Hand-over after the visit to the planetary robotics group

They test instruments and driving software on Moon- and Mars-like ground. They need a four-wheeled planetary research rover: a battery-driven chassis with a sensor mast, on which they bolt their own instruments. Each one goes to a single customer. We expect to build two a year.

What they need:

- **Payload:** 100 kg, with its centre of mass up to 400 mm ahead of the rover's middle. Their instrument frames have M8 holes 200 mm apart.
- **Ground:** loose rock and sand. With two diagonally opposite wheels on rocks 300 mm high, all four wheels must still carry load. At least 350 mm must stay free under the body.
- **Driving:** at least 1.2 m/s. It must climb a 25° slope fully loaded and hold there with the power off. It must turn on the spot, and drive sideways without turning its body.
- **Transport:** it travels on their trailer and through a workshop door. Limits are 2.2 m long, 1.6 m wide and 2.1 m high, and 350 kg without payload.
- **Energy:** a 48 V system that runs 4 hours at an average of 700 W. It is charged in place overnight. One person must be able to lift any battery out, so none over 15 kg.
- **Sensors:** stereo cameras at least 1.4 m above the ground, looking ahead and down. A spinning lidar needs a free view all round.
- **Safety:** people walk beside it. A stop control must be in reach on either side and must stop every wheel and every steering movement.
- **Environment:** outdoors, with dust, grit and showers.
- **Service:** their technicians repair it in the field with hand tools. A failed wheel drive should come off without opening the rest of the rover.

# The design

**What the ground asks**

Rover and payload together weigh 400 kg, or 3,924 N: 981 N a wheel. I design for these cases:

- Slope: 3,924 × (sin 25° + 0.1 cos 25°) = 2,014 N of pull, with a tenth of the weight as rolling resistance.
- Slide into a rock: one wheel carries half the rover, 1,962 N, with 0.8 of that sideways, 1,570 N.
- Payload on rough ground: 981 N × 0.4 m × 2.5 for shock = 981 N m of pitch on the body.

**Keeping four wheels on the ground**

1. *Two rockers, no springs.* A rigid frame would rock on two wheels in the diagonal case. Springs would need 150 mm of travel each way. To keep the load change within half of 981 N they could have only 3.3 N/mm, and the payload alone would sink them 75 mm. So each side is a rocker with a wheel at either end, turning on a pivot in the body.

2. *Wheelbase 1,410 mm, track 1,210 mm, travel ±15.5°.* Rocks of 300 mm tilt the rockers 12.3° in opposite directions. The travel allows about 370 mm. Tapered arms then meet polyurethane pads 145 mm from the axis. A rocker standing on one wheel gives 1,962 × 0.705 = 1,383 N m, or 4.8 kN on each of two pads.

3. *A crossbar holds the body at the rockers' mean pitch.* A geared differential would take the room inside the body and add backlash. The bar turns on the rear wall and pulls on two upright links, 262 mm behind the pivots. Each link carries 981 / (2 × 0.262) = 1.9 kN. The arms are solid 7075 bar, 35 mm across.

4. *Pivots on taper bearings 150 mm apart.* The slide gives 1,570 × 0.555 + 1,962 × 0.135 = 1,136 N m of tilt at the first bearing and 1,570 × 0.705 = 1,107 N m of yaw, together 1,586 N m. In the hollow steel shaft, 60 mm outside and 38 mm inside, that is 89 MPa. The bore takes the cables into the body.

**Turning on the spot and going sideways**

5. *Each wheel steers ±90° on its own.* Skid steering can't go sideways. For a turn on the spot the wheels stand at atan(705/605) = 49°.

6. *The steering axis runs through the middle of the tyre.* An axis above the strut, 118 mm inboard, would be simpler. But peak pull, 300 N m / 0.254 m = 1,181 N, would then twist the steering with 140 N m, against 95 N m rated. So a strut reaches over the tyre, 27 mm clear of its crown.

7. *Steering drive.* Scrubbing on the spot with half the rover on one wheel needs about ⅔ × 0.8 × 1,962 × 0.08 = 84 N m. A 1.4 N m frameless motor through a 100:1 strain wave set gives 95 N m after losses. The set is rated at 137 N m.

8. *One crossed roller bearing carries the strut.* The slide tilts it with 1,570 × 0.616 = 967 N m; it is rated at 2,084 N m. Dowel sleeves pass the moment into the rocker's skins.

**Fitting a drive inside the rim**

9. *Motor, brake, gears and bearing nest in the hub.* Only 116 mm lie between the drive's back and the wheel plate. Two taper bearings would take about 46 mm; one crossed roller bearing takes 15 mm and stands in the tyre's middle plane, so the wheel's weight does not tilt it.

10. *Torque.* The slope needs 2,014 × 0.254 / 4 = 128 N m a wheel. A 2.6 N m motor through 72:1 gives 187 N m, about 160 N m after losses. The 4 N m spring-applied brake holds 288 N m; standing on the slope needs 105 N m. A plugged hole reaches the brake's release, so a dead rover can be pushed.

**Rockers as boxes for the batteries**

11. *Closed boxes of 5052 sheet.* Side load twists a rocker with about 1,030 N m, which an open channel would not bear stiffly. Skins are 3 mm, covers and arch liners 2.3 mm.

12. *Four 20 Ah packs of 9.5 kg, two in each rocker.* One pack of that energy would weigh 38 kg. They leave the body free.

**Body and mast**

13. *A bolted box of 6061 plate.* Its 9.5 mm deck and front wall are tapped M8, 200 mm apart across the rover. The wall is only 205 mm high, so rows 200 mm apart would break out at its edges; its own stand 120 mm apart. Four upright bars, 19 mm thick, are screwed to them and carry M8 threads 200 mm apart both ways. On two bars the payload's shock, 981 × 2.5 × 0.165 = 405 N m at the wall, bends each with 40 N m, or about 40 MPa.

14. *A four-legged tube mast.* A single post of the same 31.75 mm tube, 1 m high with 4 kg on top, would sway about 16 mm at 2.5 g and blur the stereo pair. Braced legs on slip-on fittings also carry a shelf for radio and antennas. The lidar stands above everything.

**Cables and stopping**

15. *Wheel leads pass down the hollow steering axis.* Leads of 9 and 7 mm fit the 22 mm tube, with a loop under a cap for the turn. They follow a groove in the strut to two elbow connectors.

16. *A stop button on each rocker.* Either one acts through a two-channel safety relay. It removes drive torque, opens both contactors and drops all eight brakes.

**Making, at two rovers a year**

Even the corner parts number only eight a year, so nothing gets its own moulds or dies.

- Milled 7075: strut legs and heads, wheel plates, bar hub. Pockets need corner radii, and few set-ups.
- Milled 6061: steering housings, split level so that the reducer goes in from the seam.
- Turned 6061: drive housings, covers, pivot housings.
- Turned steel: shafts, hubs, spindles. Seal tracks are nickel-plated and fits masked.
- Laser-cut and bent 5052: skins, liners, lids, bellies. Bends need reliefs; clinch nuts give threads.
- Laser-cut 6061: tray and top plate; deck, floor and walls, which are then tapped in jigs.
- Sawn tube: mast.
- Sawn 6061 flat bar, relieved at the ends, drilled and tapped: payload bars.
- Laser-cut acrylic: shelf. Printed ASA: cable caps.
- Bought: 20 × 6-10 ATV wheels, motors, reducers, brakes, bearings, servo drives, packs, sensors, rod ends and mast fittings.

**Assembly**

1. Build the hub drives with their strut legs, and the steering units with their strut heads.
2. Lay out each rocker on its inner skin: pivot plates, shaft, bulkheads with servo drives, liners, steering units. Close it with the outer skin; ream and fit the sleeves.
3. Add the belly with batteries, then the struts, caps and lids.
4. Screw the payload bars to the front wall. Build the body on its floor, slide in the rockers and preload the pivots.
5. Fit the bar and links, then the deck. Level the body with the turnbuckles.
6. Add mast, sensors and wheels. Prove the stop circuit with the wheels raised.

*Service:* a wheel drive comes off with its strut leg after four M8 screws, the two elbows and the cable clamp. A pack lifts out by its strap once the lid is off, its leads are unplugged and four screws underneath are out.

**Check against the brief**

- Payload 100 kg, M8 at 200 mm: met both ways on the front wall's bars, and across the rover on the deck's front row. The wall's own two rows stand only 120 mm apart in height, too close for a frame with holes 200 mm apart both ways. A frame on the wall must leave the charge socket free. The computer tray leaves only 80 mm above most of the deck, and less under the mast's rails.
- Diagonal rocks, 300 mm: met, about 370 mm. Climbing a square face that high is doubtful, since the axle is at 254 mm; the height it can climb must be worked out from grip and wheel loads.
- Free height, 350 mm: met, 407 mm under the lowest small camera. The hub drums beside the tyres hang at 166 mm.
- Speed, 1.2 m/s: met, 52 rpm gives 1.38 m/s.
- Slope, 25°: brakes met, 288 against 105 N m a wheel. Torque is met only for an even share, 128 against 160 N m. The lower wheels carry more weight and must pull more; their torque and the motors' heat have to be worked out from the centre of mass. Grip and tipping to be tested.
- Turning on the spot and sideways: met.
- Size: met with the wheels straight, 1,918 × 1,370 × 1,861 mm.
- Mass, 350 kg: met on an estimate of 300 kg; to be weighed.
- Energy: met, 3,840 Wh / 700 W = 5.5 h. Charging 80 Ah at 20 A takes a little over 4 h.
- Battery, 15 kg: met, 9.5 kg.
- Cameras, 1.4 m: met, about 1.57 m, facing ahead and 25° down. Lidar view: met.
- Stop from either side: met by layout; to be proved on each rover.
- Dust and showers: not yet met. Hub drives and steering units have seals, which are to be tested. The computer and its neighbours stand on an open tray, where rain would get into ordinary ones, so the units on tray and mast, stereo cameras and screen included, are bought to IP65. The rockers' lids and bellies and the body's plates have no gaskets, and the deck's 26 mm cable grommets stand open round leads of 3 and 6 mm. Before release the rockers and the body must be sealed, with a relief vent in each rocker in case a pack gives off gas. Still to be worked out are the gaskets' squeeze and the room for it under the lids, cable entries that close on their leads, and the vents' area, which depends on the packs' gas flow and on the pressure that the lids bear. A spray test must prove it, and the servo drives' heat in the closed rockers has to be measured. The model still lacks the seals of rockers and body and the relief vents.
- Wheel drive off alone: met.
- Field repair with hand tools: met for wheel drives and packs, which are held by socket screws. Not shown for the steering units: they sit between the skins, and a new housing's sleeve holes are reamed in place. A field method and its tool list are still to be drawn up.

Weak spots to settle before release: without springs, shocks reach the structure, whose fatigue life must be calculated. Only 10 mm lie between tyre and strut leg, where stones can jam; the leg needs a scraper or guard, which isn't in the model yet. The strut's threads leave 1 mm of metal in the drive cover, so their drilling depth needs a tight tolerance. The steering's short 250 N m peak is above the reducer's rated torque and must still be checked against its maker's limit for repeated peaks.

design.py (build123d, millimetres) builds the pieces and their assembly, and ends with product, the parts list, where each made piece names the folder of its shop programs. Part 1 of 5:

FILE: design.py
"""Four-wheeled planetary research rover: two rockers tied by a differential bar, four steered hub drives, a tube mast."""

import math
from collections import defaultdict

from build123d import *


# ---- Chassis. x to the rover's left, y to the rear; heights count from the rockers' pivot axis
HALF_TRACK, HALF_BASE = 605, 705
AXLE_DROP = 346  # from the steering housing's underside to the axle
ROCKER_TILT, ROCKER_RANGE, STEER_RANGE = 5.7, 15.5, 90
WHEEL_TURN = {"front left": 15, "rear left": -37, "front right": -33, "rear right": -15}
THIN, SKIN, PLATE_5, PLATE_6, PLATE_10, PLATE_19 = 2.28, 3.04, 4.76, 6.35, 9.53, 19.05  # stock sheet and plate
THIN_BEND, SKIN_BEND, RELIEF = 2.5, 4, 3.5
LEAD_IN, GLUE_GAP = 0.5, 0.05
CLAMP_GAP = 0.3  # a clamped bearing ring or stator stands so far proud of its seat

# ---- Screws: pitch, clearance hole, counterbore
PITCH = {3: 0.5, 4: 0.7, 5: 0.8, 6: 1, 8: 1.25, 10: 1.5, 12: 1.75, 16: 2}
CLEAR = {3: 3.4, 4: 4.5, 5: 5.5, 6: 6.6, 8: 9, 10: 11}
SINK = {3: 6.5, 4: 8.2, 5: 9.8, 6: 11.2, 8: 14.5, 10: 17.5}
DOWEL_D, DOWEL_L, DOWEL_ROOM, WASHER_T = 6, 16, 8.5, 4
CLINCH_HOLE = 5.4  # for a self-clinching nut M4
SEAT_6902, SEAT_6805, SEAT_32012 = 27.98, 36.97, 94.94  # tight seats in aluminium for the bearings of these numbers

# ---- Wheel and hub drive. z runs outward along the axle from the tyre's middle plane
TYRE_R, TYRE_HALF, LUGS, KNOB_EDGE = 254, 80, 32, 5
TREAD = [(TYRE_R, 0), (TYRE_R, KNOB_EDGE), (250, 32), (244, 46), (232, 66), (218, TYRE_HALF)]  # radius and z, over the knobs
CARCASS = (224, 61), (TYRE_R - 10, 0)  # its shoulder and its crown
BEAD_D, RIM_LIP_D, RIM_HALF, RIM_WELL_D, RIM_WALL = 254, 292, 63.5, 230, 4  # 10 x 5 inch ATV rim
DISC_Z, HUB_Z, HUB_PLATE, PILOT_L = 20, 26, 17, 14  # the wheel hangs on its pilot while the screws are started
LUG_PCD, LOBE_R, WAIST_R, HUB_PCD, HUB_PILOT = 144, 17.5, 43, 70, 40  # ATV bolt circle 4 x 144
DRUM_D, COVER_Z, COVER_FACE, COVER_PCD, COVER_SCREWS, COVER_SPIGOT = 175, -90, -78, 165, 24, 150
ELBOW_AT, ELBOW_H, ELBOW_FACE, ELBOW_L, ELBOW_TOE, ELBOW_SCREWS, ELBOW_PLUG = (22, 55), 34, 42, 26, 17, (7, 14), (12, 13)
ELBOWS = {"Motor elbow": (1, 26, 20), "Sensor elbow": (-1, 22, 16)}  # side, width and spigot
LEAD_WAY, LEAD_WAY_DEEP = (88, 128), 5  # a channel in the cover for the inner plugs and their slack
FORK_PCD, FORK_ANGLES, FORK_DOWEL_ANGLE = 144, (-8, 10, 28, 46), 19
DRIVE_STATOR_D, DRIVE_GAP_D, DRIVE_ROTOR_BORE, DRIVE_STACK, DRIVE_STACK_Z, WINDING = 127, 104, 94, 10, -66, 6
DRIVE_BRAKE_D, DRIVE_BRAKE_L, DRIVE_BRAKE_PCD, DRIVE_BRAKE_SEAT = 84, 17, 74, 12.5
WEB_Z, GEAR_Z, BEARING_Z, NOSE_Z, CAP_Z = -46, -38, -7, 2, 12
GEAR_D, GEAR_PCD, GEAR_RATIO, RING_GEAR_D = 120, 105, 72, 92
GEAR_DOWEL = (GEAR_PCD / 2, 0)
BEARING_BORE, BEARING_W, BEARING_PCD = 55, 15, 65  # bolted crossed roller bearing 55 x 120 x 15
DRIVE_PIN_PCD, DRIVE_PIN_D, SUN_SHANK, SUN_SHANK_L, SUN_TANG = 34, 10, 8, 10, 4
NOSE_D, CAP_PCD, SEAL_BORE, SEAL_D, SEAL_W = 150, 136, 90, 110, 8
ROTOR_SEAT, ROTOR_SHAFT, ROTOR_COLLAR, CUP_Z, KEY_W, KEY_L, KEY_Z, KEY_SEAT, KEY_WAY = 15, 17, 19, -48, 5, 25, -63, 3, 2.3  # bearings 6902; key DIN 6885
READER_R, READER_SCREWS, LEAD_NOTCH_R, LEAD_NOTCH_W = 28, 18, 65, 12  # the notch takes the encoder's lead past the stator
# Outlines of turned pieces: (diameter, z) or (diameter, z, chamfer)
DRIVE_HOUSING = [(COVER_SPIGOT, COVER_FACE, 1), (DRUM_D, COVER_FACE, LEAD_IN), (DRUM_D, -35), (NOSE_D, -20), (NOSE_D, NOSE_Z, LEAD_IN), (GEAR_D, NOSE_Z, LEAD_IN), (GEAR_D, GEAR_Z), (24, GEAR_Z),
                 (24, WEB_Z + 7), (SEAT_6902, WEB_Z + 7), (SEAT_6902, WEB_Z, LEAD_IN), (124, WEB_Z), (124, DRIVE_STACK_Z + DRIVE_STACK), (DRIVE_STATOR_D, DRIVE_STACK_Z + DRIVE_STACK), (DRIVE_STATOR_D, -68, LEAD_IN), (COVER_SPIGOT, -68)]
O_RING_D, O_RING_Z, O_RING_GROOVE, O_RING_ROOM = 147, -74.5, 3, 1.5  # cord 2, squeezed by a quarter
DRIVE_COVER = [(0, COVER_Z), (DRUM_D, COVER_Z, LEAD_IN), (DRUM_D, COVER_FACE), (COVER_SPIGOT - 0.1, COVER_FACE), (COVER_SPIGOT - 0.1, -71, LEAD_IN), (140, -71), (140, COVER_FACE),
               (SEAT_6902, COVER_FACE, LEAD_IN), (SEAT_6902, COVER_FACE - 7), (24, COVER_FACE - 7), (24, COVER_FACE - 8), (0, COVER_FACE - 8)]
DRIVE_SHAFT = [(0, COVER_FACE - 6.7), (ROTOR_SEAT, COVER_FACE - 6.7, LEAD_IN), (ROTOR_SEAT, COVER_FACE + 0.3), (ROTOR_SHAFT, COVER_FACE + 0.3, 0.3), (ROTOR_SHAFT, CUP_Z), (ROTOR_COLLAR, CUP_Z), (ROTOR_COLLAR, WEB_Z), (ROTOR_SEAT, WEB_Z), (ROTOR_SEAT, GEAR_Z, LEAD_IN), (0, GEAR_Z)]
ROTOR_CUP = [(ROTOR_SHAFT - 0.03, -58, LEAD_IN), (88, -58), (88, -69), (DRIVE_ROTOR_BORE - 0.04, -69, LEAD_IN), (DRIVE_ROTOR_BORE - 0.04, -55.5), (98, -55.5), (98, -54), (34, -54), (34, -53), (29.96, -53), (29.96, CUP_Z, LEAD_IN), (ROTOR_SHAFT - 0.03, CUP_Z, 0.3)]
OUTPUT_HUB = [(0, -6), (BEARING_BORE - 0.02, -6, LEAD_IN), (BEARING_BORE - 0.02, BEARING_Z + BEARING_W), (82, BEARING_Z + BEARING_W), (82, 9), (SEAL_BORE, 9, 1), (SEAL_BORE, HUB_Z, 1), (HUB_PILOT - 0.04, HUB_Z), (HUB_PILOT - 0.04, HUB_Z + PILOT_L, 1), (0, HUB_Z + PILOT_L)]
SEAL_CAP = [(GEAR_D + 0.05, NOSE_Z + O_RING_ROOM, 0.3), (GEAR_D + 5.4, NOSE_Z + O_RING_ROOM), (GEAR_D + 5.4, NOSE_Z), (NOSE_D, NOSE_Z, LEAD_IN), (NOSE_D, CAP_Z, LEAD_IN), (122, CAP_Z), (122, 18, LEAD_IN), (SEAL_D, 18, LEAD_IN), (SEAL_D, 10), (104, 10), (104, 8.5), (GEAR_D + 0.05, 8.5)]

# ---- Strut. The leg lies as the drive does, with z = 0 on the cover; the head has x outward and z = 0 under the steering housing
STRUT_HALF, STRUT_DEEP, SEAM_Z = 51, 57, -65
LEG_TOP, LEG_FLARE, FORK_END, FORK_KNEE, FORK_TIP, FORK_R, FORK_FOOT = AXLE_DROP + SEAM_Z, 118, -24, 72, 5, 62, 8
GROOVE_HALF, GROOVE_DEEP, BAY_HALF, BAY_TOP = 14, 28, 38, 108
CLAMP_Y, CLAMP_H = 250, 13  # the cables' clamp in the groove
LEG_POCKET_X, LEG_POCKET_DEEP, LEG_POCKET_R, LEG_POCKET_RIM = (19, 46), 12, 5, 1
LEG_POCKETS = [(275, 275, 240, 250), (234, 244, 168, 182), (162, 176, 126, 116)]  # top edge at the groove and at the side, then the lower edge
HEAD_TOP, HEAD_R, HEAD_BACK, HEAD_SLOPE, HEAD_TIP_Z, HEAD_KNEE = -6, 55, COVER_Z - STRUT_DEEP, (-80, -57), -16, -20
HEAD_SLOT_Z, HEAD_SLOT, HEAD_GAP, HEAD_GAP_X, HEAD_SEAT_Z = -21, 30, 44, -86, -8
HEAD_POCKET, HEAD_POCKET_AT, HEAD_POCKET_Z = (36, 24, 7), (-60, 32), -30
EAR_SCREWS_X, EAR_SCREWS_Y, EAR_SEAT_Z, EAR_DOWEL = (-103, -128), 37, -53, (-115.5, 29)
STOP_SCREW_ANGLE, STOP_ARC_HALF, STOP_ARC_FILLET = 21, 60, 5  # steering stops

# ---- Steering unit. z = 0 under the housing, +y toward its nose
HOUSING_R, HOUSING_H, HOUSING_SPLIT, HOUSING_BACK = 75, 113, 57, -125
FACET_R, FACET_Z, FACET_LEAN = 130, 6, 16
FLARE_Y, FLARE_R, SKIN_SEAT_Y = (-80, -88), 12, -91.8  # the sides swell to lie flush with the rocker's skins
SLEEVE_SCREWS, MIDDLE_SCREWS = [(-101, 9), (-116, 9), (-101, 104), (-116, 104)], [(-101, 49), (-101, 65)]
SLEEVE_D, SLEEVE_BORE, SLEEVE_L, SLEEVE_SEAT, SLEEVE_SUNK = 8, 6.4, 8, 5.5, 0.3  # dowel sleeves round the corner screws carry the wheel's moment into the skins
KINGPIN_BORE, KINGPIN_D, KINGPIN_W, KINGPIN_Z, KINGPIN_PITCH, KINGPIN_ROLLER = 80, 120, 16, 8, 99, 4.3  # crossed roller bearing 80 x 120 x 16
KINGPIN_TOP, SPINDLE_PCD, SPINDLE_ROOM_Z = KINGPIN_Z + KINGPIN_W, 70, 30
RETAINER_D, RETAINER_PCD, RETAINER_HUB, RETAINER_LOW, RETAINER_SEAT, RETAINER_SEAL_Z = 144, 130, 115, -5, 5, 6.5
SPLINE_D, SPLINE_W, SPLINE_Z, SPLINE_PCD, WAVE_RATIO = 110, 14, 53, 100, 100  # strain wave component set, size 32
FLEX_D, FLEX_ROOM, BOSS_D, BOSS_Z, BOSS_PCD, FLEX_WASHER_T = 80.7, 83, 52, (29.2, 36), 40, 3
WAVE_D, WAVE_TOP, WAVE_PCD, SPLINE_SEAT = 77.2, 66.7, 45, SPLINE_D + 0.02
STEER_STATOR_D, STEER_GAP_D, STEER_ROTOR_BORE, STEER_STACK, STEER_STACK_Z, STEER_WINDING, STATOR_CLAMP_PCD = 85, 63, 52, 13, 72.5, 4.5, 93
STEER_BRAKE_D, STEER_BRAKE_L, STEER_BRAKE_PCD, STEER_BRAKE_SEAT, STEER_BRAKE_TOP = 78, 14, 69, 7.5, 105
STEER_SHOULDER_Z, STEER_HUB_D, STEER_HUB_FLATS, STEER_FLATS_Z = 86, 36, 34, 91
TOP_BEARING_Z, TOP_BEARING_D, TOP_SEAT_Z, TOP_LIP_D = 104, 42, 112, 36  # bearing 6806, under a wave washer
CHANNEL_W, CHANNEL_PLUG_T, LOOP_R, CABLE_WINDOW = 22, 10, 29, (-46, -76)
CHANNEL_LEADS = {"wheel motor": (9, -4.5, 82), "wheel sensors": (7, 4.5, 82), "steering motor": (7, 0, 71), "steering brake": (3, 7, 92), "steering encoder": (3, 7, 100)}  # diameter, x and z
TUBE_D, TUBE_SEAT, TUBE_BORE, TUBE_FOOT, TUBE_TOP = 25, 26, 22, 9, 125
RETAINER = [(SEAL_D, RETAINER_LOW, LEAD_IN), (RETAINER_D, RETAINER_LOW), (RETAINER_D, KINGPIN_Z, LEAD_IN), (104, KINGPIN_Z), (104, RETAINER_SEAL_Z), (SEAL_D, RETAINER_SEAL_Z)]
SPINDLE = [(TUBE_BORE, HEAD_SEAT_Z + CLAMP_GAP, 1), (KINGPIN_BORE - 0.02, HEAD_SEAT_Z + CLAMP_GAP, LEAD_IN), (KINGPIN_BORE - 0.02, KINGPIN_TOP), (SEAL_BORE, KINGPIN_TOP), (SEAL_BORE, BOSS_Z[0] - 0.7, LEAD_IN),
           (BOSS_D, BOSS_Z[0] - 0.7), (BOSS_D, BOSS_Z[0]), (TUBE_SEAT, BOSS_Z[0], LEAD_IN), (TUBE_SEAT, TUBE_FOOT), (TUBE_BORE, TUBE_FOOT)]
SEAL_COLLAR = [(KINGPIN_BORE + 0.05, HEAD_SEAT_Z, 0.3), (SEAL_BORE, HEAD_SEAT_Z, 0.3), (SEAL_BORE, KINGPIN_Z, 1), (KINGPIN_BORE + 0.05, KINGPIN_Z, 0.3)]
FLEX_WASHER = [(TUBE_SEAT + 0.1, BOSS_Z[1], 0.3), (BOSS_D, BOSS_Z[1], LEAD_IN), (BOSS_D, BOSS_Z[1] + FLEX_WASHER_T), (28.6, BOSS_Z[1] + FLEX_WASHER_T), (28.6, SPLINE_Z), (TUBE_SEAT + 0.1, SPLINE_Z)]
STEER_SHAFT = [(33, SPLINE_Z + 7), (SEAT_6805 - 0.03, SPLINE_Z + 7, LEAD_IN), (SEAT_6805 - 0.03, WAVE_TOP), (56, WAVE_TOP, LEAD_IN), (56, STEER_STACK_Z - 2), (STEER_ROTOR_BORE - 0.04, STEER_STACK_Z - 2),
               (STEER_ROTOR_BORE - 0.04, STEER_SHOULDER_Z, 0.3), (STEER_HUB_D - 0.06, STEER_SHOULDER_Z), (STEER_HUB_D - 0.06, TOP_BEARING_Z, 1.5), (29.98, TOP_BEARING_Z), (29.98, TOP_BEARING_Z + 7, LEAD_IN),
               (TUBE_D + 1.5, TOP_BEARING_Z + 7), (TUBE_D + 1.5, SPLINE_Z + 9), (33, SPLINE_Z + 9)]
CABLE_TUBE = [(TUBE_BORE, TUBE_FOOT, LEAD_IN), (TUBE_SEAT + 0.05, TUBE_FOOT, LEAD_IN), (TUBE_SEAT + 0.05, BOSS_Z[0] - 1), (TUBE_SEAT - 0.02, BOSS_Z[0]), (TUBE_SEAT - 0.02, BOSS_Z[1] + FLEX_WASHER_T, 0.3),
              (TUBE_D - 0.02, BOSS_Z[1] + FLEX_WASHER_T), (TUBE_D - 0.02, TUBE_TOP, LEAD_IN), (TUBE_BORE, TUBE_TOP, LEAD_IN)]
CAP_R, CAP_H, CAP_HALF, CAP_Y, CAP_WALL, CAP_SCREWS_Y, STEER_READER_Y = 70, 52, 24, -31, 2.5, (30, -92), -26
GASKET, GASKET_T, GASKET_FITTED = ([(15.5, 68, 6), (CAP_HALF, 45, 24)], [(15, 55, 3), (20.5, 41, 12)]), 2, 1.7  # under the cap: corners of its outline and its window
RESISTOR, RESISTOR_Z, RESISTOR_EARS = (100, 46, 20), 28, 44  # the wheel's braking resistor, on the back of the lower housing

# ---- Rocker. x outward, y along it
ROCKER_IN, ROCKER_MID, ROCKER_END_LOW = 75, 110, 45  # between the skins, over the flanges, under the steering housings
ROCKER_OUT, ROCKER_END_TOP, SHEET_HALF = ROCKER_IN + SKIN, ROCKER_END_LOW + HOUSING_H, 74.5
SKIN_END, SLOPE_FOOT, SLOPE_TOP, BELLY_END, LID_END, LID_SEAM = 613, 409, 538, 354.6, 382, 1
BELLY_LIP, SEAM_SEAL, LEAD_EYE_AT, LEAD_EYE_H = [(20, THIN_BEND), 14], (8, 1), (566, 50), 10  # each lip laps under a liner
FLANGE_W, TOP_FLANGE, LOW_FLANGE, FLANGE_SCREW_X = 22, 404, 342, 63
LID_SCREWS_Y, BELLY_SCREWS_Y, LIP_SCREW_Y = (75, 205), (75, 205), 394
ARCH_START, ARCH_SLOPE = (612, 42.5), 15
ARCH = [22, (15, 150), 30, (16, 150), 84, (-26, THIN_BEND), 85]  # flats, and bends as (angle, inside radius)
ARCH_TABS, END_LID_TAB, TAB_H, TAB_HOLE = {2: 22, 4: 40, 6: 40}, 26, 25, 16  # the flats that have side tabs, with the tabs' widths
PIVOT_SCREWS = [(63, 76), (86, 93)]
PIVOT_PLATE, PIVOT_PLATE_T, PIVOT_END_PCD, SHAFT_HOLE = (196, 204), PLATE_19, 49, 72  # inside the rocker
STOP_ARM_SCREWS, STOP_ARM_TIP, STOP_PAD = (32, 70), 190, (64, 8, 14)  # between rocker and module
STOP_BLOCK, STOP_BLOCK_AT, STOP_BLOCK_SCREWS, STOP_BLOCK_SUNK, STOP_BLOCK_R = (74, 30, 31.75), (145, 80), 19, 4, 5
BULKHEAD_Y, BULKHEAD_NOTCH, SIDE_NOTCH_Z, LANE_X = 330, (24, 20), (8, 48), 68.5  # the cables pass beside the packs, so that these lift out
BATTERY, BATTERY_Y, BATTERY_SCREWS, BATTERY_STRAP, BATTERY_SOCKET, BATTERY_SOCKET_Z = (108, 215, 190), 212, (47, 85), (120, 25, 4), (40, 12, 20), 175
BELLY_SLOT, BELLY_SLOT_X = (200, 36), 20
SERVO, SERVO_X, SERVO_Z, SERVO_EARS = (58, 95, 32), 33, 10, 54
SOCKET_X, SOCKET_Z, BUS_X, BUS_Z, SOCKET_H = 13, 15, 19, 38, 5  # a drive's sockets: four for motor, resistor and sensors, supply and CAN above, brake supply below
POWER_PLUG, SIGNAL_PLUG = 18, 12  # both pass through the cable tube, the larger first
FUSE_BLOCK, FUSE_Z, FUSE_SCREWS = (64, 44, 36), 56, 24
BOARD, BOARD_Y, BOARD_HOLES, BOARD_T, STANDOFF_L = (90, 110), -10, (39, 49), 1.6, 12
BOARD_PLUGS = {"supply": (-34, -30), "stop loop": (36, -26), "contactor": (-24, 47), "precharge": (20, 47), "brakes A": (-16, -47), "brakes B": (16, -47)}
CONTACTOR_Y, CONTACTOR_EARS, BUTTON_X, BUTTON_HOLE = 74, 32, 30, 22.3  # 22 mm panel hole for the stop button
LINK_RIB, LINK_RIB_SCREWS = (31.75, 204, 15.875), (-60, 90)  # flat bar behind the link's pin

# ---- Rocker pivot, along z from the rocker's middle plane inward
MODULE_HALF, SIDE_T = 494, PLATE_19
SIDE_Z = HALF_TRACK - MODULE_HALF
PIVOT_D, PIVOT_BORE, CUP_D, TAPER_W, TAPER_Z, TAPER_SPAN, PIVOT_SPIGOT, PIVOT_PCD = 60, 38.1, 95, 23, 123, 150, 110, 132  # bearings 32012
NUT_Z, PIVOT_HOUSING_END, PIVOT_THREAD, PIVOT_READER_R, CABLE_HOLE = TAPER_Z + TAPER_SPAN + TAPER_W, 311, 2, 53, 25
PIVOT_SCALE_BORE, SCALE_W, SCALE_HUB, SCALE_SCREWS = 50, 6, (4, 5), (45, 135)  # an absolute encoder's ring: its hub's wall and length, and the angles of two set screws
PIVOT_SHAFT = [(PIVOT_BORE, -64, 1), (PIVOT_D - 0.04, -64, LEAD_IN), (PIVOT_D - 0.04, ROCKER_IN + 0.5), (70, ROCKER_IN + 0.5, LEAD_IN), (70, TAPER_Z, 1.5), (PIVOT_D, TAPER_Z), (PIVOT_D, PIVOT_HOUSING_END, 1.5),
               (PIVOT_SCALE_BORE - 0.04, PIVOT_HOUSING_END), (PIVOT_SCALE_BORE - 0.04, 322, LEAD_IN), (PIVOT_BORE, 322, 1)]
PIVOT_HOUSING = [(SEAT_32012, SIDE_Z, 1), (PIVOT_SPIGOT - 0.1, SIDE_Z, LEAD_IN), (PIVOT_SPIGOT - 0.1, SIDE_Z + SIDE_T), (150, SIDE_Z + SIDE_T, LEAD_IN), (150, SIDE_Z + SIDE_T + 12, LEAD_IN), (116, SIDE_Z + SIDE_T + 12),
                 (116, PIVOT_HOUSING_END, LEAD_IN), (SEAT_32012, PIVOT_HOUSING_END, LEAD_IN), (SEAT_32012, TAPER_Z + TAPER_SPAN), (86, TAPER_Z + TAPER_SPAN), (86, TAPER_Z + TAPER_W), (SEAT_32012, TAPER_Z + TAPER_W)]

# ---- Central module and differential
MODULE_Y, MODULE_Z, EAVE_Y, EAVE_HALF = 235, 112, 289, 103
WALL_Z, WALL_Y, SIDE_X = MODULE_Z - PLATE_10, MODULE_Y - PLATE_10 / 2, MODULE_HALF - SIDE_T / 2
WALL_SCREWS_X, SIDE_SCREWS_Y, CORNER_SCREWS_Z = (-450, -300, -150, 0, 150, 300, 450), (-160, -80, 0, 80, 160), (-80, 0, 80)
WAIST_HALF, WAIST_SCREWS_X, WAIST_HOLES = 70, (-93, 0, 93), (86, 90)
FLOOR_POCKET, FLOOR_POCKET_X, FLOOR_POCKET_Y, FLOOR_POCKET_DEEP = (200, 110), (-345, -115, 115, 345), 145, 5
BAR_Y, BAR_Z, LINK_X, PIN_Z = 262, 12, 510, -92
AXLE_D, AXLE_THREAD, ARM_THREAD = 20, 16, 20
BUSH_BORE, BUSH_D, BUSH_L, BUSH_FLANGE, BUSH_WALL = 25, 28, 16.5, 35, 1.5  # the bar's bushes
BAR_D, BAR_HUB, BAR_SOCKET, BAR_SCREW_X, BAR_CONE = 34.925, (236, 44, 56), 40, (54, 76), 36
ROD_BALL, ROD_W, ROD_EYE, ROD_EYE_W, ROD_STUD, ROD_THREAD, ROD_SEAT = 19.05, 14, 28, 10.5, 48, 29, 14  # M10 rod ends
TURNBUCKLE, TURNBUCKLE_D, TURNBUCKLE_FLATS = 52, 16, 14
LINK_L, ARM_END = BAR_Z - PIN_Z, LINK_X - ROD_W / 2
BAR_ARM = [(0, BAR_SOCKET), (BAR_D - 0.06, BAR_SOCKET, 1), (BAR_D - 0.06, BAR_HUB[0] / 2 + 2), (BAR_D, BAR_HUB[0] / 2 + 2), (BAR_D, ARM_END - BAR_CONE), (ROD_SEAT, ARM_END), (0, ARM_END)]
BAR_AXLE = [(0, MODULE_Y - 8.5), (AXLE_D - 0.03, MODULE_Y - 8.5, LEAD_IN), (AXLE_D - 0.03, MODULE_Y), (BUSH_BORE - 0.03, MODULE_Y), (BUSH_BORE - 0.03, EAVE_Y, LEAD_IN), (AXLE_D - 0.03, EAVE_Y), (AXLE_D - 0.03, EAVE_Y + 5, LEAD_IN), (0, EAVE_Y + 5)]
THRUST_T = EAVE_Y - BAR_Y - BAR_HUB[1] / 2 - BUSH_WALL - 0.1
THRUST_RING = [(BUSH_BORE + 0.1, 0), (BUSH_FLANGE + 1, 0), (BUSH_FLANGE + 1, THRUST_T), (BUSH_BORE + 0.1, THRUST_T)]
PIN_SPACER_L = HALF_TRACK - ROCKER_OUT - LINK_X - ROD_W / 2
PIN_SPACER = [(10.2, 0), (21, 0), (21, 3), (ROD_SEAT, PIN_SPACER_L), (10.2, PIN_SPACER_L)]
CORNER_BLOCK, CORNER_BLOCK_AT, CORNER_BLOCK_SCREWS = (40, 50, 26), (-205, -87), ((-10, 16), (10, 16))
DROP_PLATE, DROP_PLATE_AT, DROP_PLATE_HOLES, CAMERA_STUD = (26, 84), (462, -94), (30, 10, -28), 9
LEAD_HOLE, LEAD_HOLE_AT = 14, (432, -82)  # for the hazard cameras' leads
HANDLE_AT, HANDLE_SPAN, HANDLE_H, DECK_GROMMET, GROMMET_HOLE = (461, 172), 88, 42, (250, 110), 32
PAYLOAD_X, PAYLOAD_DECK_Y, PAYLOAD_WALL_Z = (-300, -100, 100, 300), (-200, 0, 200), (-60, 60)  # M8 threads for payloads, in the deck and the front wall
PAYLOAD_BAR, PAYLOAD_BAR_Z, PAYLOAD_BAR_SEAT, PAYLOAD_BAR_RELIEF = (31.75, 2 * MODULE_Z, PLATE_19), (-100, 100), 10.5, (26, 1)  # flat bars on the front wall, with threads 200 apart both ways
CHARGE_AT, CHARGE_D, CHARGE_L = (150, 70), 24, 30  # the charge socket in the front wall

# ---- Mast, about its own middle
MAST_Y, MAST_HALF, MAST_FOOT, MAST_TOP = 20, 165, (428, 229), (213, 1091)  # the knuckles at a leg's ends
TUBE, TUBE_WALL, FITTING_D, KNUCKLE_D, KNUCKLE_HALF = 31.75, 3.175, 40, 34, 13
SOCKET_START, SOCKET_FLOOR, SOCKET_END, RING_REACH, RING_L, TEE_FLOOR, TEE_END = 24, 38, 78, 42, 40, 22, 62
BASE_RAIL_Z, BASE_RAIL_HALF, FOOT_SCREWS, SADDLE = 170, 452, 30, 6
SHELF_RING_AT, SHELF_TEE_AT, BRACE_RING_AT, TOP_TEE_AT, BRACE_FOOT_X = 192, 148, 103, 785, 190  # up the leg from its foot
LEG_LEAN = math.degrees(math.atan2(MAST_FOOT[0] - MAST_TOP[0], MAST_TOP[1] - MAST_FOOT[1]))
LEG_SPAN = math.dist(MAST_FOOT, MAST_TOP)
TRAY, TRAY_SCREWS_X, TRAY_NOTCH = (790, 376), (-320, 0, 320), (56, 46)
SHELF_T, SHELF_CORNERS, SHELF_SCREWS_X, SHELF_HOLE = 10, ((455, 205), (200, 250)), (-240, 0, 240), (64, 60)
SPACER_D, SPACER_HOLE, WIDE_WASHER = 10, 11.2, (15, 1)  # each screw through the shelf clamps a spacer, and the acrylic floats under a wide washer
ROD_AERIAL_AT, ROD_AERIAL_L, DISH_Y, DISH_PLATE, DISH_SCREWS = (214, 212), 345, 315, (70, 160), (20, 222)
WHIP_AT, WHIP_POST, WHIP_PLATE, WHIP_L = (434, 70), 22, 56, 85
TIES_AT, TIE_ANGLE, TIE_W, TIE_T, CLIPS_AT = {1: (290, 535), -1: (290, 705)}, 38, 4.8, 1.3, (348, 366)  # up the rear legs, and up the front left one
TOP_PLATE, TOP_SCREWS_X, LIDAR_D, LIDAR_PCD, RISER_H = (380, 362), (-105, 105), 85, 66, 40
LIDAR_RISER = [(44, 0), (108, 0, LEAD_IN), (108, 5, LEAD_IN), (LIDAR_D, 5), (LIDAR_D, RISER_H, LEAD_IN), (44, RISER_H)]
CAMERA_BAR, CAMERA_BAR_Y, CAMERA_BAR_SCREWS, CAMERA_X, CAMERA_DIP = (380, 19.05, 38.1), -115, (-170, -60, 60, 170), 155, 25
BRACKET_W, BRACKET, BRACKET_BAR_HOLES, BRACKET_CAMERA_HOLES = 44, [52, (90 + CAMERA_DIP, SKIN_BEND), 66], (12, 12), (30, 55)
# Bought boxes: size, place on the plate that carries them, and half the spacing of their two M5 holes
MODULE_BOXES = {"Power converter": ((190, 110, 60), (0, -137), 76), "Motion controller": ((190, 110, 45), (0, 137), 76)}  # upright, inside the rear wall
TRAY_BOXES = {"Ethernet switch": ((160, 100, 36), (240, 95), 60), "Deck supply": ((170, 100, 34), (15, 100), 65), "Computer": ((230, 150, 84), (10, -55), 95),
              "Navigation unit": ((200, 200, 76), (-245, 30), 80), "Camera hub": ((110, 70, 40), (290, -60), 40)}
SHELF_BOXES = {"Screen": ((190, 28, 125), (0, 128), 22), "Sun sensor": ((62, 62, 72), (-150, 40), 20)}
UNDER_SHELF_BOXES = {"Radio": ((170, 120, 42), (30, 60), 65), "Warning horn": ((78, 70, 78), (150, -60), 22), "Loudspeaker": ((78, 70, 78), (-150, -60), 22)}

UP, DOWN = (Align.CENTER, Align.CENTER, Align.MIN), (Align.CENTER, Align.CENTER, Align.MAX)
OVER, TURNED = Rot(180, 0, 0), Rot(0, 180, 0)
SIDES = (1, -1)


# ======================================================================== Features that many pieces share
def polar(r, angle):
    return r * math.cos(math.radians(angle)), r * math.sin(math.radians(angle))


def spot(origin, out, x_dir=None):
    """A place on a face; its z points out of the face."""
    return Plane(origin, x_dir=x_dir, z_dir=out).location


def spots(points, z, below=False):
    return [Pos(x, y, z) * (OVER if below else Pos()) for x, y in points]


def ring(pcd, angles, z, below=False, start=0):
    """Places on a bolt circle: so many evenly spaced, or at the angles given."""
    angles = [start + 360 * k / angles for k in range(angles)] if isinstance(angles, int) else angles
    return spots([polar(pcd / 2, a) for a in angles], z, below)


def quad(x, y):
    return [(a * x, b * y) for a in SIDES for b in SIDES]


def bevelled(outline):
    """An outline of diameters as (radius, z) points, with its chamfers cut."""
    corners, points = [Vector(c[0] / 2, c[1]) for c in outline], []
    for k, c in enumerate(outline):
        here = corners[k]
        near = [here + (other - here).normalized() * c[2] for other in (corners[k - 1], corners[(k + 1) % len(corners)])] if len(c) > 2 else [here]
        points += [(p.X, p.Y) for p in near]
    return points


def turned(outline):
    with BuildPart() as part:
        with BuildSketch(Plane.XZ):
            Polygon(*bevelled(outline), align=None)
        revolve(axis=Axis.Z)
    return part.part


def sleeve(bore, d, z0, z1):
    return turned([(bore, z0), (d, z0), (d, z1), (bore, z1)])


def bore(d, depth):
    return sleeve(0, d, -depth, 0)


def seat(d, depth):
    """A fitted bore with its lead-in."""
    return turned([(0, 0), (d + 2 * LEAD_IN, 0), (d, -LEAD_IN), (d, -depth), (0, -depth)])


def stepped(d, depth, core, beyond):
    return turned([(0, 0), (d, 0), (d, -depth), (core, -depth), (core, -depth - beyond), (0, -depth - beyond)])


def tap_drill(d):
    return round(d - PITCH[d] + 0.01, 1)


def tapped(d, depth, run_out=2):
    """A blind thread, with the tap drill running on so many pitches beyond it."""
    return stepped(d, depth, tap_drill(d), run_out * PITCH[d])


def reamed(d, depth):
    return stepped(d, depth, d - 0.2, 0.6)


def sleeved(d, depth):
    """The reamed seat of a dowel sleeve, and a blind thread that runs on to the depth given."""
    with BuildPart() as hole:
        add([reamed(SLEEVE_D, SLEEVE_SEAT), tapped(d, depth)])
    return hole.part


def dowel_slot():
    """A dowel that only clocks a piece stands in a slot along x, so that its distance from the pilot or the other dowel may scatter."""
    with BuildPart() as slot:
        with BuildSketch():
            SlotCenterToCenter(2, DOWEL_D + 0.03)
        extrude(amount=-DOWEL_ROOM)
    return slot.part


def sunk(d, depth, above):
    """A clearance hole below a screw's seat, and the counterbore above it."""
    return turned([(0, above), (SINK[d], above), (SINK[d], 0), (CLEAR[d], 0), (CLEAR[d], -depth), (0, -depth)])


def cut(tool, places):
    with Locations(*places):
        add(tool, mode=Mode.SUBTRACT)


def rounded(corners):
    """A polygon of (x, y) or (x, y, radius) corners."""
    with BuildSketch() as sketch:
        Polygon(*[c[:2] for c in corners], align=None)
        for c in corners:
            if len(c) > 2:
                fillet(sketch.vertices().sort_by_distance((*c[:2], 0))[0], c[2])
    face = sketch.sketch.face()
    return face if face.normal_at().Z > 0 else -face


def both_sides(half):
    """A whole outline from the corners of its +x half."""
    return half + [(-c[0], *c[1:]) for c in reversed(half)]


def fold_line(path, t):
    """Walks along a folded sheet's lower face from the origin along +x; positive bends turn toward its upper face. Gives the place at each step's start, and at the end."""
    places = [Pos()]
    for step in path:
        if isinstance(step, tuple):
            centre = step[1] + t if step[0] > 0 else -step[1]
            places.append(places[-1] * Pos(0, 0, centre) * Rot(0, -step[0], 0) * Pos(0, 0, -centre))
        else:
            places.append(places[-1] * Pos(step, 0, 0))
    return places


def fold_edges(path, t, lift):
    """The edges of that sheet's face at the height lift above the lower one."""
    places, edges = fold_line(path, t), []
    for step, a, b in zip(path, places, places[1:]):
        start, end = ((p * Pos(0, 0, lift)).position for p in (a, b))
        edges.append(Edge.make_tangent_arc(start, Plane(a).x_dir, end) if isinstance(step, tuple) else Edge.make_line(start, end))
    return edges


def folded(path, t, half_width):
    low, high = fold_edges(path, t, 0), fold_edges(path, t, t)
    ends = [Edge.make_line(low[0] @ 0, high[0] @ 0), Edge.make_line(low[-1] @ 1, high[-1] @ 1)]
    with BuildPart() as part:
        extrude(Face(Wire.combine(low + high + ends)[0]), amount=half_width, both=True)
    return part.part


def flat_middle(path, t, k):
    return fold_line(path, t)[k] * Pos(path[k] / 2, 0, 0)


def add_side_tabs(middle, width):
    """Two tabs, folded up from a thin sheet's edges to lie against the rocker's skins, each with a hole for a clinch nut."""
    root = ROCKER_IN - THIN_BEND - THIN
    tab = folded([THIN, (90, THIN_BEND), TAB_H - THIN_BEND - THIN], THIN, width / 2)
    for turn in (90, -90):
        place = middle * Rot(0, 0, turn) * Pos(root - THIN, 0, 0)
        with Locations(place):
            Box(20, width + 2 * RELIEF, 4 * THIN, align=(Align.MIN, Align.CENTER, Align.CENTER), mode=Mode.SUBTRACT)
            add(tab)
    cut(bore(CLINCH_HOLE, THIN), tab_holes(middle))


def tab_holes(middle, out=ROCKER_IN):
    return [middle * spot((0, s * out, TAB_HOLE), (0, s, 0)) for s in SIDES]


# ======================================================================== Wheel
def make_tyre():
    with BuildPart() as tread:
        with BuildSketch(Plane.XZ):
            Polygon(*TREAD, (198, TYRE_HALF), (198, 70), (222, 50), (222, 0), align=None)
        revolve(axis=Axis.Z)
    with BuildPart() as knobs:
        with BuildSketch(Plane.YZ.offset(190)):  # a waisted knob, and a flared shoulder lug
            with Locations((0, 16)):
                Polygon((-19, -11), (-8, -7.5), (8, -7.5), (19, -11), (19, 11), (8, 7.5), (-8, 7.5), (-19, 11), align=None)
            Polygon((-15, 38), (15, 38), (11, 50), (15, 84), (-15, 84), (-11, 50), align=None)
        extrude(amount=70)
        add(tread.part, mode=Mode.INTERSECT)
        with Locations((TYRE_R, 0, 16)):
            Box(8, 18, 5, mode=Mode.SUBTRACT)
        with Locations(Pos(TYRE_R - 15, 0, 55) * Rot(0, -26, 0)):
            Box(8, 10, 18, mode=Mode.SUBTRACT)
    knob, lug = knobs.solids().sort_by(Axis.Z)
    with BuildPart() as tyre:
        with BuildSketch(Plane.XZ):
            with BuildLine():
                shoulder, crown = CARCASS
                for s in SIDES:
                    ThreePointArc((shoulder[0], s * shoulder[1]), (190, s * (TYRE_HALF - 2)), (RIM_LIP_D / 2 + 1, s * (RIM_HALF + 3)))
                    Polyline((RIM_LIP_D / 2 + 1, s * (RIM_HALF + 3)), (RIM_LIP_D / 2 + 1, s * RIM_HALF), (BEAD_D / 2, s * RIM_HALF), (BEAD_D / 2, s * 52), (RIM_LIP_D / 2, s * 56))
                    ThreePointArc((RIM_LIP_D / 2, s * 56), (188, s * 69), (214, s * 50))
                ThreePointArc(shoulder, crown, (shoulder[0], -shoulder[1]))
                ThreePointArc((214, 50), (crown[0] - 8, 0), (214, -50))
            make_face()
        revolve(axis=Axis.Z)
        pitch = 360 / LUGS
        add([block.rotate(Axis.X, flip, transform=True).rotate(Axis.Z, (k + shift) * pitch, transform=True) for k in range(LUGS) for flip in (0, 180) for block, shift in ((knob, 0), (lug, 0.5))], clean=False)
    return tyre.part


def make_rim():
    inside = RIM_WELL_D - 2 * RIM_WALL
    half = [(RIM_WELL_D, 34), (BEAD_D, 46), (BEAD_D, RIM_HALF), (RIM_LIP_D, RIM_HALF), (RIM_LIP_D, 72, 3), (RIM_LIP_D - 18, 72, 2), (RIM_LIP_D - 22, RIM_HALF + RIM_WALL), (BEAD_D - 2 * RIM_WALL, RIM_HALF + RIM_WALL, 3), (BEAD_D - 2 * RIM_WALL, 48), (inside, 36)]
    with BuildPart() as rim:
        add(turned(half + [(inside, HUB_Z), (96, HUB_Z), (96, DISC_Z), (inside, DISC_Z)] + [(c[0], -c[1], *c[2:]) for c in reversed(half)]))
        cut(bore(54, HUB_Z - DISC_Z), ring(116, 4, HUB_Z))
        cut(bore(CLEAR[10], HUB_Z - DISC_Z), ring(LUG_PCD, 4, HUB_Z, start=45))
        with Locations(Rot(0, 0, 90) * Pos(inside / 2 + 6, 0, 41) * Rot(0, -55, 0)):  # valve
            Cylinder(4.5, 26, align=UP)
    return rim.part


def make_hub_plate():
    with BuildPart() as plate:
        with BuildSketch() as cross:
            with PolarLocations(0, 2, start_angle=45, angular_range=180):
                SlotCenterToCenter(LUG_PCD, 2 * LOBE_R)
            fillet(cross.vertices().sort_by_distance((0, 0, 0))[:4], (WAIST_R - LOBE_R * math.sqrt(2)) / (math.sqrt(2) - 1))
        extrude(amount=HUB_PLATE)
        cut(bore(CLEAR[8], HUB_PLATE), ring(HUB_PCD, 8, HUB_PLATE, start=22.5))
        cut(seat(HUB_PILOT, PILOT_L + 0.5), [OVER])
        cut(tapped(10, 12.3), ring(LUG_PCD, 4, 0, below=True, start=45))
    return plate.part


# ======================================================================== Hub drive
def fork_angles(angles):
    return [*angles, *(180 - a for a in angles)]


FORK_DOWELS = [polar(FORK_PCD / 2, a) for a in fork_angles([FORK_DOWEL_ANGLE])]
RELEASE_SCREW = (0, DRIVE_BRAKE_PCD / 2)  # turned in, it lifts the brake, so that a dead rover can be pushed
DRIVE_READER_HOLES = [(s * READER_SCREWS / 2, READER_R) for s in SIDES]


def elbow_place(side):
    return Pos(side * ELBOW_AT[0], ELBOW_AT[1], COVER_Z) * Rot(0, 0, side * ELBOW_TOE) * TURNED


def elbow_screws(z):
    return spots([(s * ELBOW_SCREWS[0], ELBOW_SCREWS[1]) for s in SIDES], z)


def make_drive_housing():
    with BuildPart() as housing:
        add(turned(DRIVE_HOUSING))
        cut(tapped(4, 10), ring(COVER_PCD, COVER_SCREWS, COVER_FACE, below=True, start=7.5) + ring(CAP_PCD, 8, NOSE_Z))
        cut(bore(5, GEAR_Z - WEB_Z), ring(GEAR_PCD, 8, GEAR_Z, start=22.5))
        cut(bore(3, GEAR_Z - WEB_Z), spots(DRIVE_READER_HOLES, GEAR_Z))
        cut(bore(DOWEL_D, GEAR_Z - WEB_Z), [Pos(*GEAR_DOWEL, GEAR_Z)])
        with BuildSketch(Plane.XY.offset(WEB_Z)):
            with Locations((0, LEAD_NOTCH_R - 5)):
                SlotCenterToCenter(10, LEAD_NOTCH_W, rotation=90)
        extrude(amount=COVER_FACE - WEB_Z, mode=Mode.SUBTRACT)
    return housing.part


def make_drive_cover():
    with BuildPart() as cover:
        add(turned(DRIVE_COVER))
        add(sleeve(O_RING_D, COVER_SPIGOT, O_RING_Z - O_RING_GROOVE / 2, O_RING_Z + O_RING_GROOVE / 2), mode=Mode.SUBTRACT)
        with BuildSketch(Plane.XY.offset(COVER_Z)):  # scallops for the heads
            with PolarLocations(COVER_PCD / 2 + 5, COVER_SCREWS, start_angle=7.5):
                SlotCenterToCenter(10, SINK[4])
        extrude(amount=5, mode=Mode.SUBTRACT)
        cut(bore(CLEAR[4], COVER_FACE - COVER_Z), ring(COVER_PCD, COVER_SCREWS, COVER_FACE, start=7.5))
        cut(tapped(6, 9.5, run_out=1.5), ring(FORK_PCD, fork_angles(FORK_ANGLES), COVER_Z, below=True))  # closed toward the sealed motor room
        cut(reamed(DOWEL_D, DOWEL_L / 2), spots(FORK_DOWELS, COVER_Z, below=True))
        add(sleeve(*LEAD_WAY, COVER_FACE - LEAD_WAY_DEEP, COVER_FACE), mode=Mode.SUBTRACT)
        for side, _, spigot in ELBOWS.values():
            cut(seat(spigot, COVER_FACE - COVER_Z), [elbow_place(side)])
            cut(tapped(3, 7), [elbow_place(side) * at for at in elbow_screws(0)])
        cut(bore(4, COVER_FACE - COVER_Z), ring(DRIVE_BRAKE_PCD, 3, COVER_FACE, start=30))
        cut(bore(8, COVER_FACE - COVER_Z), [Pos(*RELEASE_SCREW, COVER_FACE)])
    return cover.part


def key_way(radius, depth, z0, z1, width=KEY_W):
    """A keyway along +x in a bore."""
    with BuildPart() as way:
        with Locations((0, 0, z0)):
            Box(radius + depth, width, z1 - z0, align=(Align.MIN, Align.CENTER, Align.MIN))
    return way.part


def make_key():
    with BuildPart() as key:
        with BuildSketch(Plane.YZ.offset(ROTOR_SHAFT / 2 - KEY_SEAT)):
            with Locations((0, KEY_Z)):
                SlotOverall(KEY_L, KEY_W, rotation=90)
        extrude(amount=KEY_W)
    return key.part


def make_drive_shaft():
    with BuildPart() as shaft:
        add(turned(DRIVE_SHAFT))
        add(make_key(), mode=Mode.SUBTRACT)
        cut(reamed(SUN_SHANK, SUN_SHANK_L + 0.5), [Pos(0, 0, GEAR_Z)])
        with Locations((0, 0, GEAR_Z)):  # the slot for the sun gear's tang
            Box(ROTOR_SEAT, SUN_TANG, SUN_TANG, align=DOWN, mode=Mode.SUBTRACT)
    return shaft.part


def make_rotor_cup():
    with BuildPart() as cup:
        add(turned(ROTOR_CUP))
        add(key_way(ROTOR_SHAFT / 2, KEY_WAY, -58, CUP_Z), mode=Mode.SUBTRACT)
    return cup.part


def make_output_hub():
    with BuildPart() as hub:
        add(turned(OUTPUT_HUB))
        cut(tapped(8, 10), ring(HUB_PCD, 8, HUB_Z, start=22.5))
        cut(sunk(5, 12, 6), ring(BEARING_PCD, 8, HUB_Z - 6))
        for tool in (reamed(DRIVE_PIN_D, 13), seat(DRIVE_PIN_D, 1)):
            cut(tool, ring(DRIVE_PIN_PCD, 4, -6, below=True))
    return hub.part


def make_seal_cap():
    with BuildPart() as cap:
        add(turned(SEAL_CAP))
        cut(sunk(4, 5, 5), ring(CAP_PCD, 8, CAP_Z - 5))
    return cap.part


def make_stator(d, gap_d, stack, z, winding):
    """Laminations with their end windings."""
    outer, inner = d - 5, gap_d + 3
    with BuildPart() as stator:
        add(turned([(gap_d, z), (inner, z), (inner, z - winding, 1.5), (outer, z - winding, 1.5), (outer, z), (d, z), (d, z + stack), (outer, z + stack),
                    (outer, z + stack + winding, 1.5), (inner, z + stack + winding, 1.5), (inner, z + stack), (gap_d, z + stack)]))
    return stator.part


def make_brake_body(d, length, pcd, hub, screw, screw_seat):
    """Coil, springs and plates, with room for the disc; it is screwed down on z = 0."""
    room = pcd - 8
    with BuildPart() as brake:
        add(turned([(hub + 2, 0), (d, 0), (d, length, 0.8), (hub + 2, length), (hub + 2, 6.2), (room, 6.2), (room, 2), (hub + 2, 2)]))
        cut(sunk(screw, screw_seat, length), ring(pcd, 3, screw_seat, start=30))
    return brake.part


def make_drive_brake():
    with BuildPart() as brake:
        add(make_brake_body(DRIVE_BRAKE_D, DRIVE_BRAKE_L, DRIVE_BRAKE_PCD, 27, 4, DRIVE_BRAKE_SEAT))
        cut(bore(8.5, 1.9), [Pos(*RELEASE_SCREW) * OVER])  # its release yoke lies open here
    return brake.part

def make_drive_brake_disc():
    """It slides on the shaft; the mouth of its bore and of its keyway is flared."""
    inside, top = ROTOR_SHAFT + 0.06, 15
    with BuildPart() as disc:
        add(turned([(inside, 2.1), (DRIVE_BRAKE_PCD - 10, 2.1), (DRIVE_BRAKE_PCD - 10, 6.1), (27, 6.1), (27, top), (inside, top)]))
        add(key_way(ROTOR_SHAFT / 2, KEY_WAY, 0, top, KEY_W + 0.08), mode=Mode.SUBTRACT)
        chamfer(disc.faces().sort_by(Axis.Z)[-1].inner_wires()[0].edges(), 1)
    return disc.part


def make_reader():
    """The read head of a magnetic ring encoder, with two ears; the ring runs past its -y side."""
    with BuildPart() as reader:
        Box(READER_SCREWS + 8, 13, 2, align=UP)
        Box(READER_SCREWS - 7, 13, 6, align=UP)
        cut(bore(CLEAR[3], 2), spots([(s * READER_SCREWS / 2, 0) for s in SIDES], 2))
    return reader.part


def make_ring_gear():
    with BuildPart() as gear:
        add(turned([(RING_GEAR_D, GEAR_Z), (GEAR_D, GEAR_Z, 1), (GEAR_D, BEARING_Z, 1), (RING_GEAR_D, BEARING_Z)]))
        cut(bore(CLEAR[5], BEARING_Z - GEAR_Z), ring(GEAR_PCD, 8, BEARING_Z, start=22.5))
        cut(dowel_slot(), [Pos(*GEAR_DOWEL, GEAR_Z) * OVER])
    return gear.part


def make_planet_carrier():
    """Both stages' planets on their carriers, and the four pins that drive the hub."""
    with BuildPart() as carrier:
        for count, d, z0, z1 in ((3, 39.6, -36, -29), (3, 38.6, -26, -12)):
            with Locations(*ring(RING_GEAR_D - d - 0.4, count, z0, start=z0)):
                Cylinder(d / 2, z1 - z0, align=UP)
        add([sleeve(0, 76, -29, -26), sleeve(0, 12, -26, -12), sleeve(0, 76, -12, BEARING_Z - 0.5)])
        with Locations(*ring(DRIVE_PIN_PCD, 4, BEARING_Z - 0.5)):
            add(turned([(0, 0), (DRIVE_PIN_D - 0.04, 0), (DRIVE_PIN_D - 0.04, 13, 1.5), (0, 13)]))
    return carrier.part


def make_sun_gear():
    with BuildPart() as sun:
        add(turned([(0, GEAR_Z - SUN_SHANK_L), (SUN_SHANK - 0.03, GEAR_Z - SUN_SHANK_L, LEAD_IN), (SUN_SHANK - 0.03, GEAR_Z), (12, GEAR_Z), (12, -29.2), (0, -29.2)]))
        with Locations((0, 0, GEAR_Z)):
            Box(11, SUN_TANG - 0.06, SUN_TANG - 0.5, align=DOWN)
    return sun.part


def make_wheel_bearing(outer):
    top = BEARING_Z + BEARING_W
    with BuildPart() as race:
        if outer:
            add(turned([(86.1, BEARING_Z), (GEAR_D, BEARING_Z, 0.6), (GEAR_D, top, 0.6), (86.1, top), (86.1, 4), (93.1, 0.5), (86.1, -3)]))
            cut(sunk(5, BEARING_W, 5.4), ring(GEAR_PCD, 8, top - 5.4, start=22.5))
        else:
            add(turned([(BEARING_BORE, BEARING_Z, 0.6), (84, BEARING_Z), (84, -3), (86, -2.95), (92.9, 0.5), (86, 3.95), (84, 4), (84, top), (BEARING_BORE, top, 0.6)]))
            cut(bore(5, BEARING_W), ring(BEARING_PCD, 8, top))
    return race.part


def make_lip_seal(shaft, d, width):
    return turned([(shaft + 5, 0), (d, 0, LEAD_IN), (d, width), (shaft + 3, width), (shaft, width / 2 + 0.5), (shaft, width / 2 - 0.5), (shaft + 5, width / 2 - 1.5)])


def make_elbow(name):
    """A sealed elbow, which two screws clock and hold; its cable leaves along +y. The drive's leads are drawn out through the cover and plugged into its spigot before it is pushed home."""
    _, width, spigot = ELBOWS[name]
    (plug, reach), wall = ELBOW_PLUG, COVER_FACE - LEAD_WAY_DEEP - COVER_Z
    with BuildPart() as elbow:
        with BuildSketch():
            Circle(width / 2)
            Rectangle(width, ELBOW_L, align=(Align.CENTER, Align.MIN))
        extrude(amount=ELBOW_FACE)
        chamfer(elbow.edges().group_by(Axis.Z)[-1], 0.5)
        add(turned([(0, -reach), (plug, -reach, LEAD_IN), (plug, -wall), (spigot - 0.06, -wall, LEAD_IN), (spigot - 0.06, 0), (0, 0)]))
        cut(sunk(3, ELBOW_FACE - 3, 3), elbow_screws(ELBOW_FACE - 3))
    return elbow.part


# ======================================================================== Strut
FORK_BLEND, HEAD_BLEND = 80, 70
EAR_SCREWS = [(x, s * EAR_SCREWS_Y) for x in EAR_SCREWS_X for s in SIDES]
EAR_DOWELS = [(EAR_DOWEL[0], s * EAR_DOWEL[1]) for s in SIDES]
STOP_SCREWS = [polar(RETAINER_PCD / 2, 180 + s * STOP_SCREW_ANGLE) for s in SIDES]
CLAMP_SCREW = Pos(0, CLAMP_Y, GROOVE_DEEP - STRUT_DEEP) * OVER


def on_leg_top(points):
    """The head's (x, y) points as places on the leg's upper end."""
    return [spot((y, LEG_TOP, x - COVER_Z), (0, 1, 0)) for x, y in points]


def make_strut_leg():
    with BuildPart() as leg:
        with BuildSketch() as outline:
            Circle(DRUM_D / 2)
            add(rounded(both_sides([(0.01, 0), polar(DRUM_D / 2, 22), (STRUT_HALF, LEG_FLARE, 60), (STRUT_HALF, LEG_TOP)])))
            with Locations((0, FORK_END)):
                Rectangle(200, 100, align=(Align.CENTER, Align.MAX), mode=Mode.SUBTRACT)
            add(rounded(both_sides([(FORK_R, -40), (FORK_R, 22, 50), (BAY_HALF, 50, 12), (BAY_HALF, BAY_TOP - 16, 12), (GROOVE_HALF, BAY_TOP, 12)])), mode=Mode.SUBTRACT)
        extrude(amount=-STRUT_DEEP)
        with BuildSketch(Plane.YZ):  # the fork tapers to its tips
            add(rounded([(FORK_END - 10, -FORK_TIP), (FORK_END, -FORK_TIP), (FORK_KNEE, -STRUT_DEEP, FORK_BLEND), (FORK_KNEE + 40, -STRUT_DEEP), (FORK_KNEE + 40, -70), (FORK_END - 10, -70)]))
        extrude(amount=100, both=True, mode=Mode.SUBTRACT)
        with BuildSketch(Plane.XY.offset(-STRUT_DEEP)):  # the cables' groove
            with Locations((0, BAY_TOP - 20)):
                Rectangle(2 * GROOVE_HALF, LEG_TOP, align=(Align.CENTER, Align.MIN))
        extrude(amount=GROOVE_DEEP, mode=Mode.SUBTRACT)
        with BuildSketch(Plane.XY.offset(-STRUT_DEEP)):
            for s in SIDES:
                near, far = (s * x for x in LEG_POCKET_X)
                for a, b, c, d in LEG_POCKETS:
                    add(rounded([(near, a, LEG_POCKET_R), (far, b, LEG_POCKET_R), (far, d, LEG_POCKET_R), (near, c, LEG_POCKET_R)]))
        extrude(amount=LEG_POCKET_DEEP, mode=Mode.SUBTRACT)
        chamfer([edge for face in leg.faces().filter_by(Axis.Z).group_by(Axis.Z)[0] for rim in face.inner_wires() for edge in rim.edges()], LEG_POCKET_RIM)
        cut(sunk(6, FORK_FOOT, STRUT_DEEP), ring(FORK_PCD, fork_angles(FORK_ANGLES), -FORK_FOOT, below=True))
        cut(reamed(DOWEL_D, DOWEL_ROOM), [Pos(*FORK_DOWELS[0])])
        cut(dowel_slot(), [Pos(*FORK_DOWELS[1])])
        cut(tapped(4, 8.6), [CLAMP_SCREW])
        cut(tapped(8, 20), on_leg_top(EAR_SCREWS))
        cut(reamed(DOWEL_D, DOWEL_L / 2), on_leg_top(EAR_DOWELS))
    return leg.part


def make_cable_clamp():
    """Its screw stands on the origin; both cables run through it along y."""
    with BuildPart() as clamp:
        with Locations((0, 6, 0)):
            Box(14, 26, 3, align=UP)
        with BuildSketch(Plane.XZ.offset(-19)):
            Rectangle(14, CLAMP_H, align=(Align.CENTER, Align.MIN))
            with Locations((0, CLAMP_H)):
                SlotOverall(24, 14)
                SlotOverall(19, 9.4, mode=Mode.SUBTRACT)
        extrude(amount=12)
        cut(bore(CLEAR[4], 3), [Pos(0, 0, 3)])
    return clamp.part


def make_strut_head():
    with BuildPart() as head:
        with BuildSketch(Plane.XY.offset(SEAM_Z)):
            Circle(HEAD_R)
            Polygon((HEAD_BACK, -STRUT_HALF), polar(HEAD_R, -91.5), polar(HEAD_R, 91.5), (HEAD_BACK, STRUT_HALF), align=None)
        extrude(amount=HEAD_TOP - SEAM_Z)
        with BuildSketch(Plane.XZ):  # sloped at the back to pass under the rocker, and tapered underneath toward the tip
            Polygon((HEAD_SLOPE[0], HEAD_TOP), (HEAD_BACK, HEAD_SLOPE[1]), (HEAD_BACK, HEAD_TOP), align=None)
            add(rounded([(HEAD_R, HEAD_TIP_Z), (HEAD_KNEE, SEAM_Z, HEAD_BLEND), (HEAD_KNEE - 40, SEAM_Z), (HEAD_KNEE - 40, -80), (HEAD_R + 5, -80), (HEAD_R + 5, HEAD_TIP_Z)]))
        extrude(amount=60, both=True, mode=Mode.SUBTRACT)
        with BuildSketch(Plane.XY.offset(HEAD_SLOT_Z)):  # the cables' way
            with Locations((HEAD_BACK / 2, 0)):
                SlotCenterToCenter(-HEAD_BACK, HEAD_SLOT)
        extrude(amount=SEAM_Z, mode=Mode.SUBTRACT)
        with BuildSketch():
            with Locations((HEAD_GAP_X - 50, 0)):
                RectangleRounded(100, HEAD_GAP, 10)
        extrude(amount=SEAM_Z, mode=Mode.SUBTRACT)
        with BuildSketch(Plane.XY.offset(HEAD_POCKET_Z)):
            with Locations(*[(HEAD_POCKET_AT[0], s * HEAD_POCKET_AT[1]) for s in SIDES]):
                RectangleRounded(*HEAD_POCKET)
        extrude(amount=SEAM_Z, mode=Mode.SUBTRACT)
        cut(seat(SEAL_BORE + 0.04, HEAD_TOP - HEAD_SEAT_Z), [Pos(0, 0, HEAD_TOP)])
        cut(bore(TUBE_SEAT, 20), [Pos(0, 0, HEAD_SEAT_Z)])
        cut(sunk(5, HEAD_SEAT_Z - HEAD_SLOT_Z, 50), ring(SPINDLE_PCD, 12, HEAD_SLOT_Z, below=True, start=15))
        cut(sunk(8, 20, 50), spots(EAR_SCREWS, EAR_SEAT_Z))
        cut(reamed(DOWEL_D, DOWEL_ROOM), [Pos(*EAR_DOWELS[0], SEAM_Z) * OVER])
        cut(dowel_slot(), [Pos(*EAR_DOWELS[1], SEAM_Z) * OVER * Rot(0, 0, 90)])
        cut(tapped(8, 14), spots(STOP_SCREWS, HEAD_TOP))
    return head.part


def make_head_grommet():
    """Slit, so that it closes round both of the wheel's leads once they are threaded; its flange lies on z = 0."""
    with BuildPart() as grommet:
        add(turned([(0, HEAD_SLOT_Z - HEAD_SEAT_Z + 1), (TUBE_SEAT + 0.4, HEAD_SLOT_Z - HEAD_SEAT_Z + 1, 1), (TUBE_SEAT + 0.4, 0), (HEAD_SLOT - 1, 0), (HEAD_SLOT - 1, 2), (0, 2)]))
        for d, x, _ in (CHANNEL_LEADS["wheel motor"], CHANNEL_LEADS["wheel sensors"]):
            with Locations((0, x, 2)):
                Hole(d / 2)
    return grommet.part


# ======================================================================== Steering unit
LONG_SCREWS, SHORT_SCREWS = (45, 135, 225, 315), (15, 75, 105, 165, 195, 255, 285, 345)  # through the retainer; the long ones also draw the upper housing down
STEER_READER_HOLES = [(s * READER_SCREWS / 2, STEER_READER_Y) for s in SIDES]
STATOR_CLAMPS = ring(STATOR_CLAMP_PCD, 3, STEER_STACK_Z, below=True, start=90)
STEER_BRAKE_PLACE = Pos(0, 0, STEER_BRAKE_TOP) * TURNED
RESISTOR_PLACE = spot((0, HOUSING_BACK, RESISTOR_Z), (0, -1, 0), (1, 0, 0))
RESISTOR_HOLES = [(s * RESISTOR_EARS, 0) for s in SIDES]
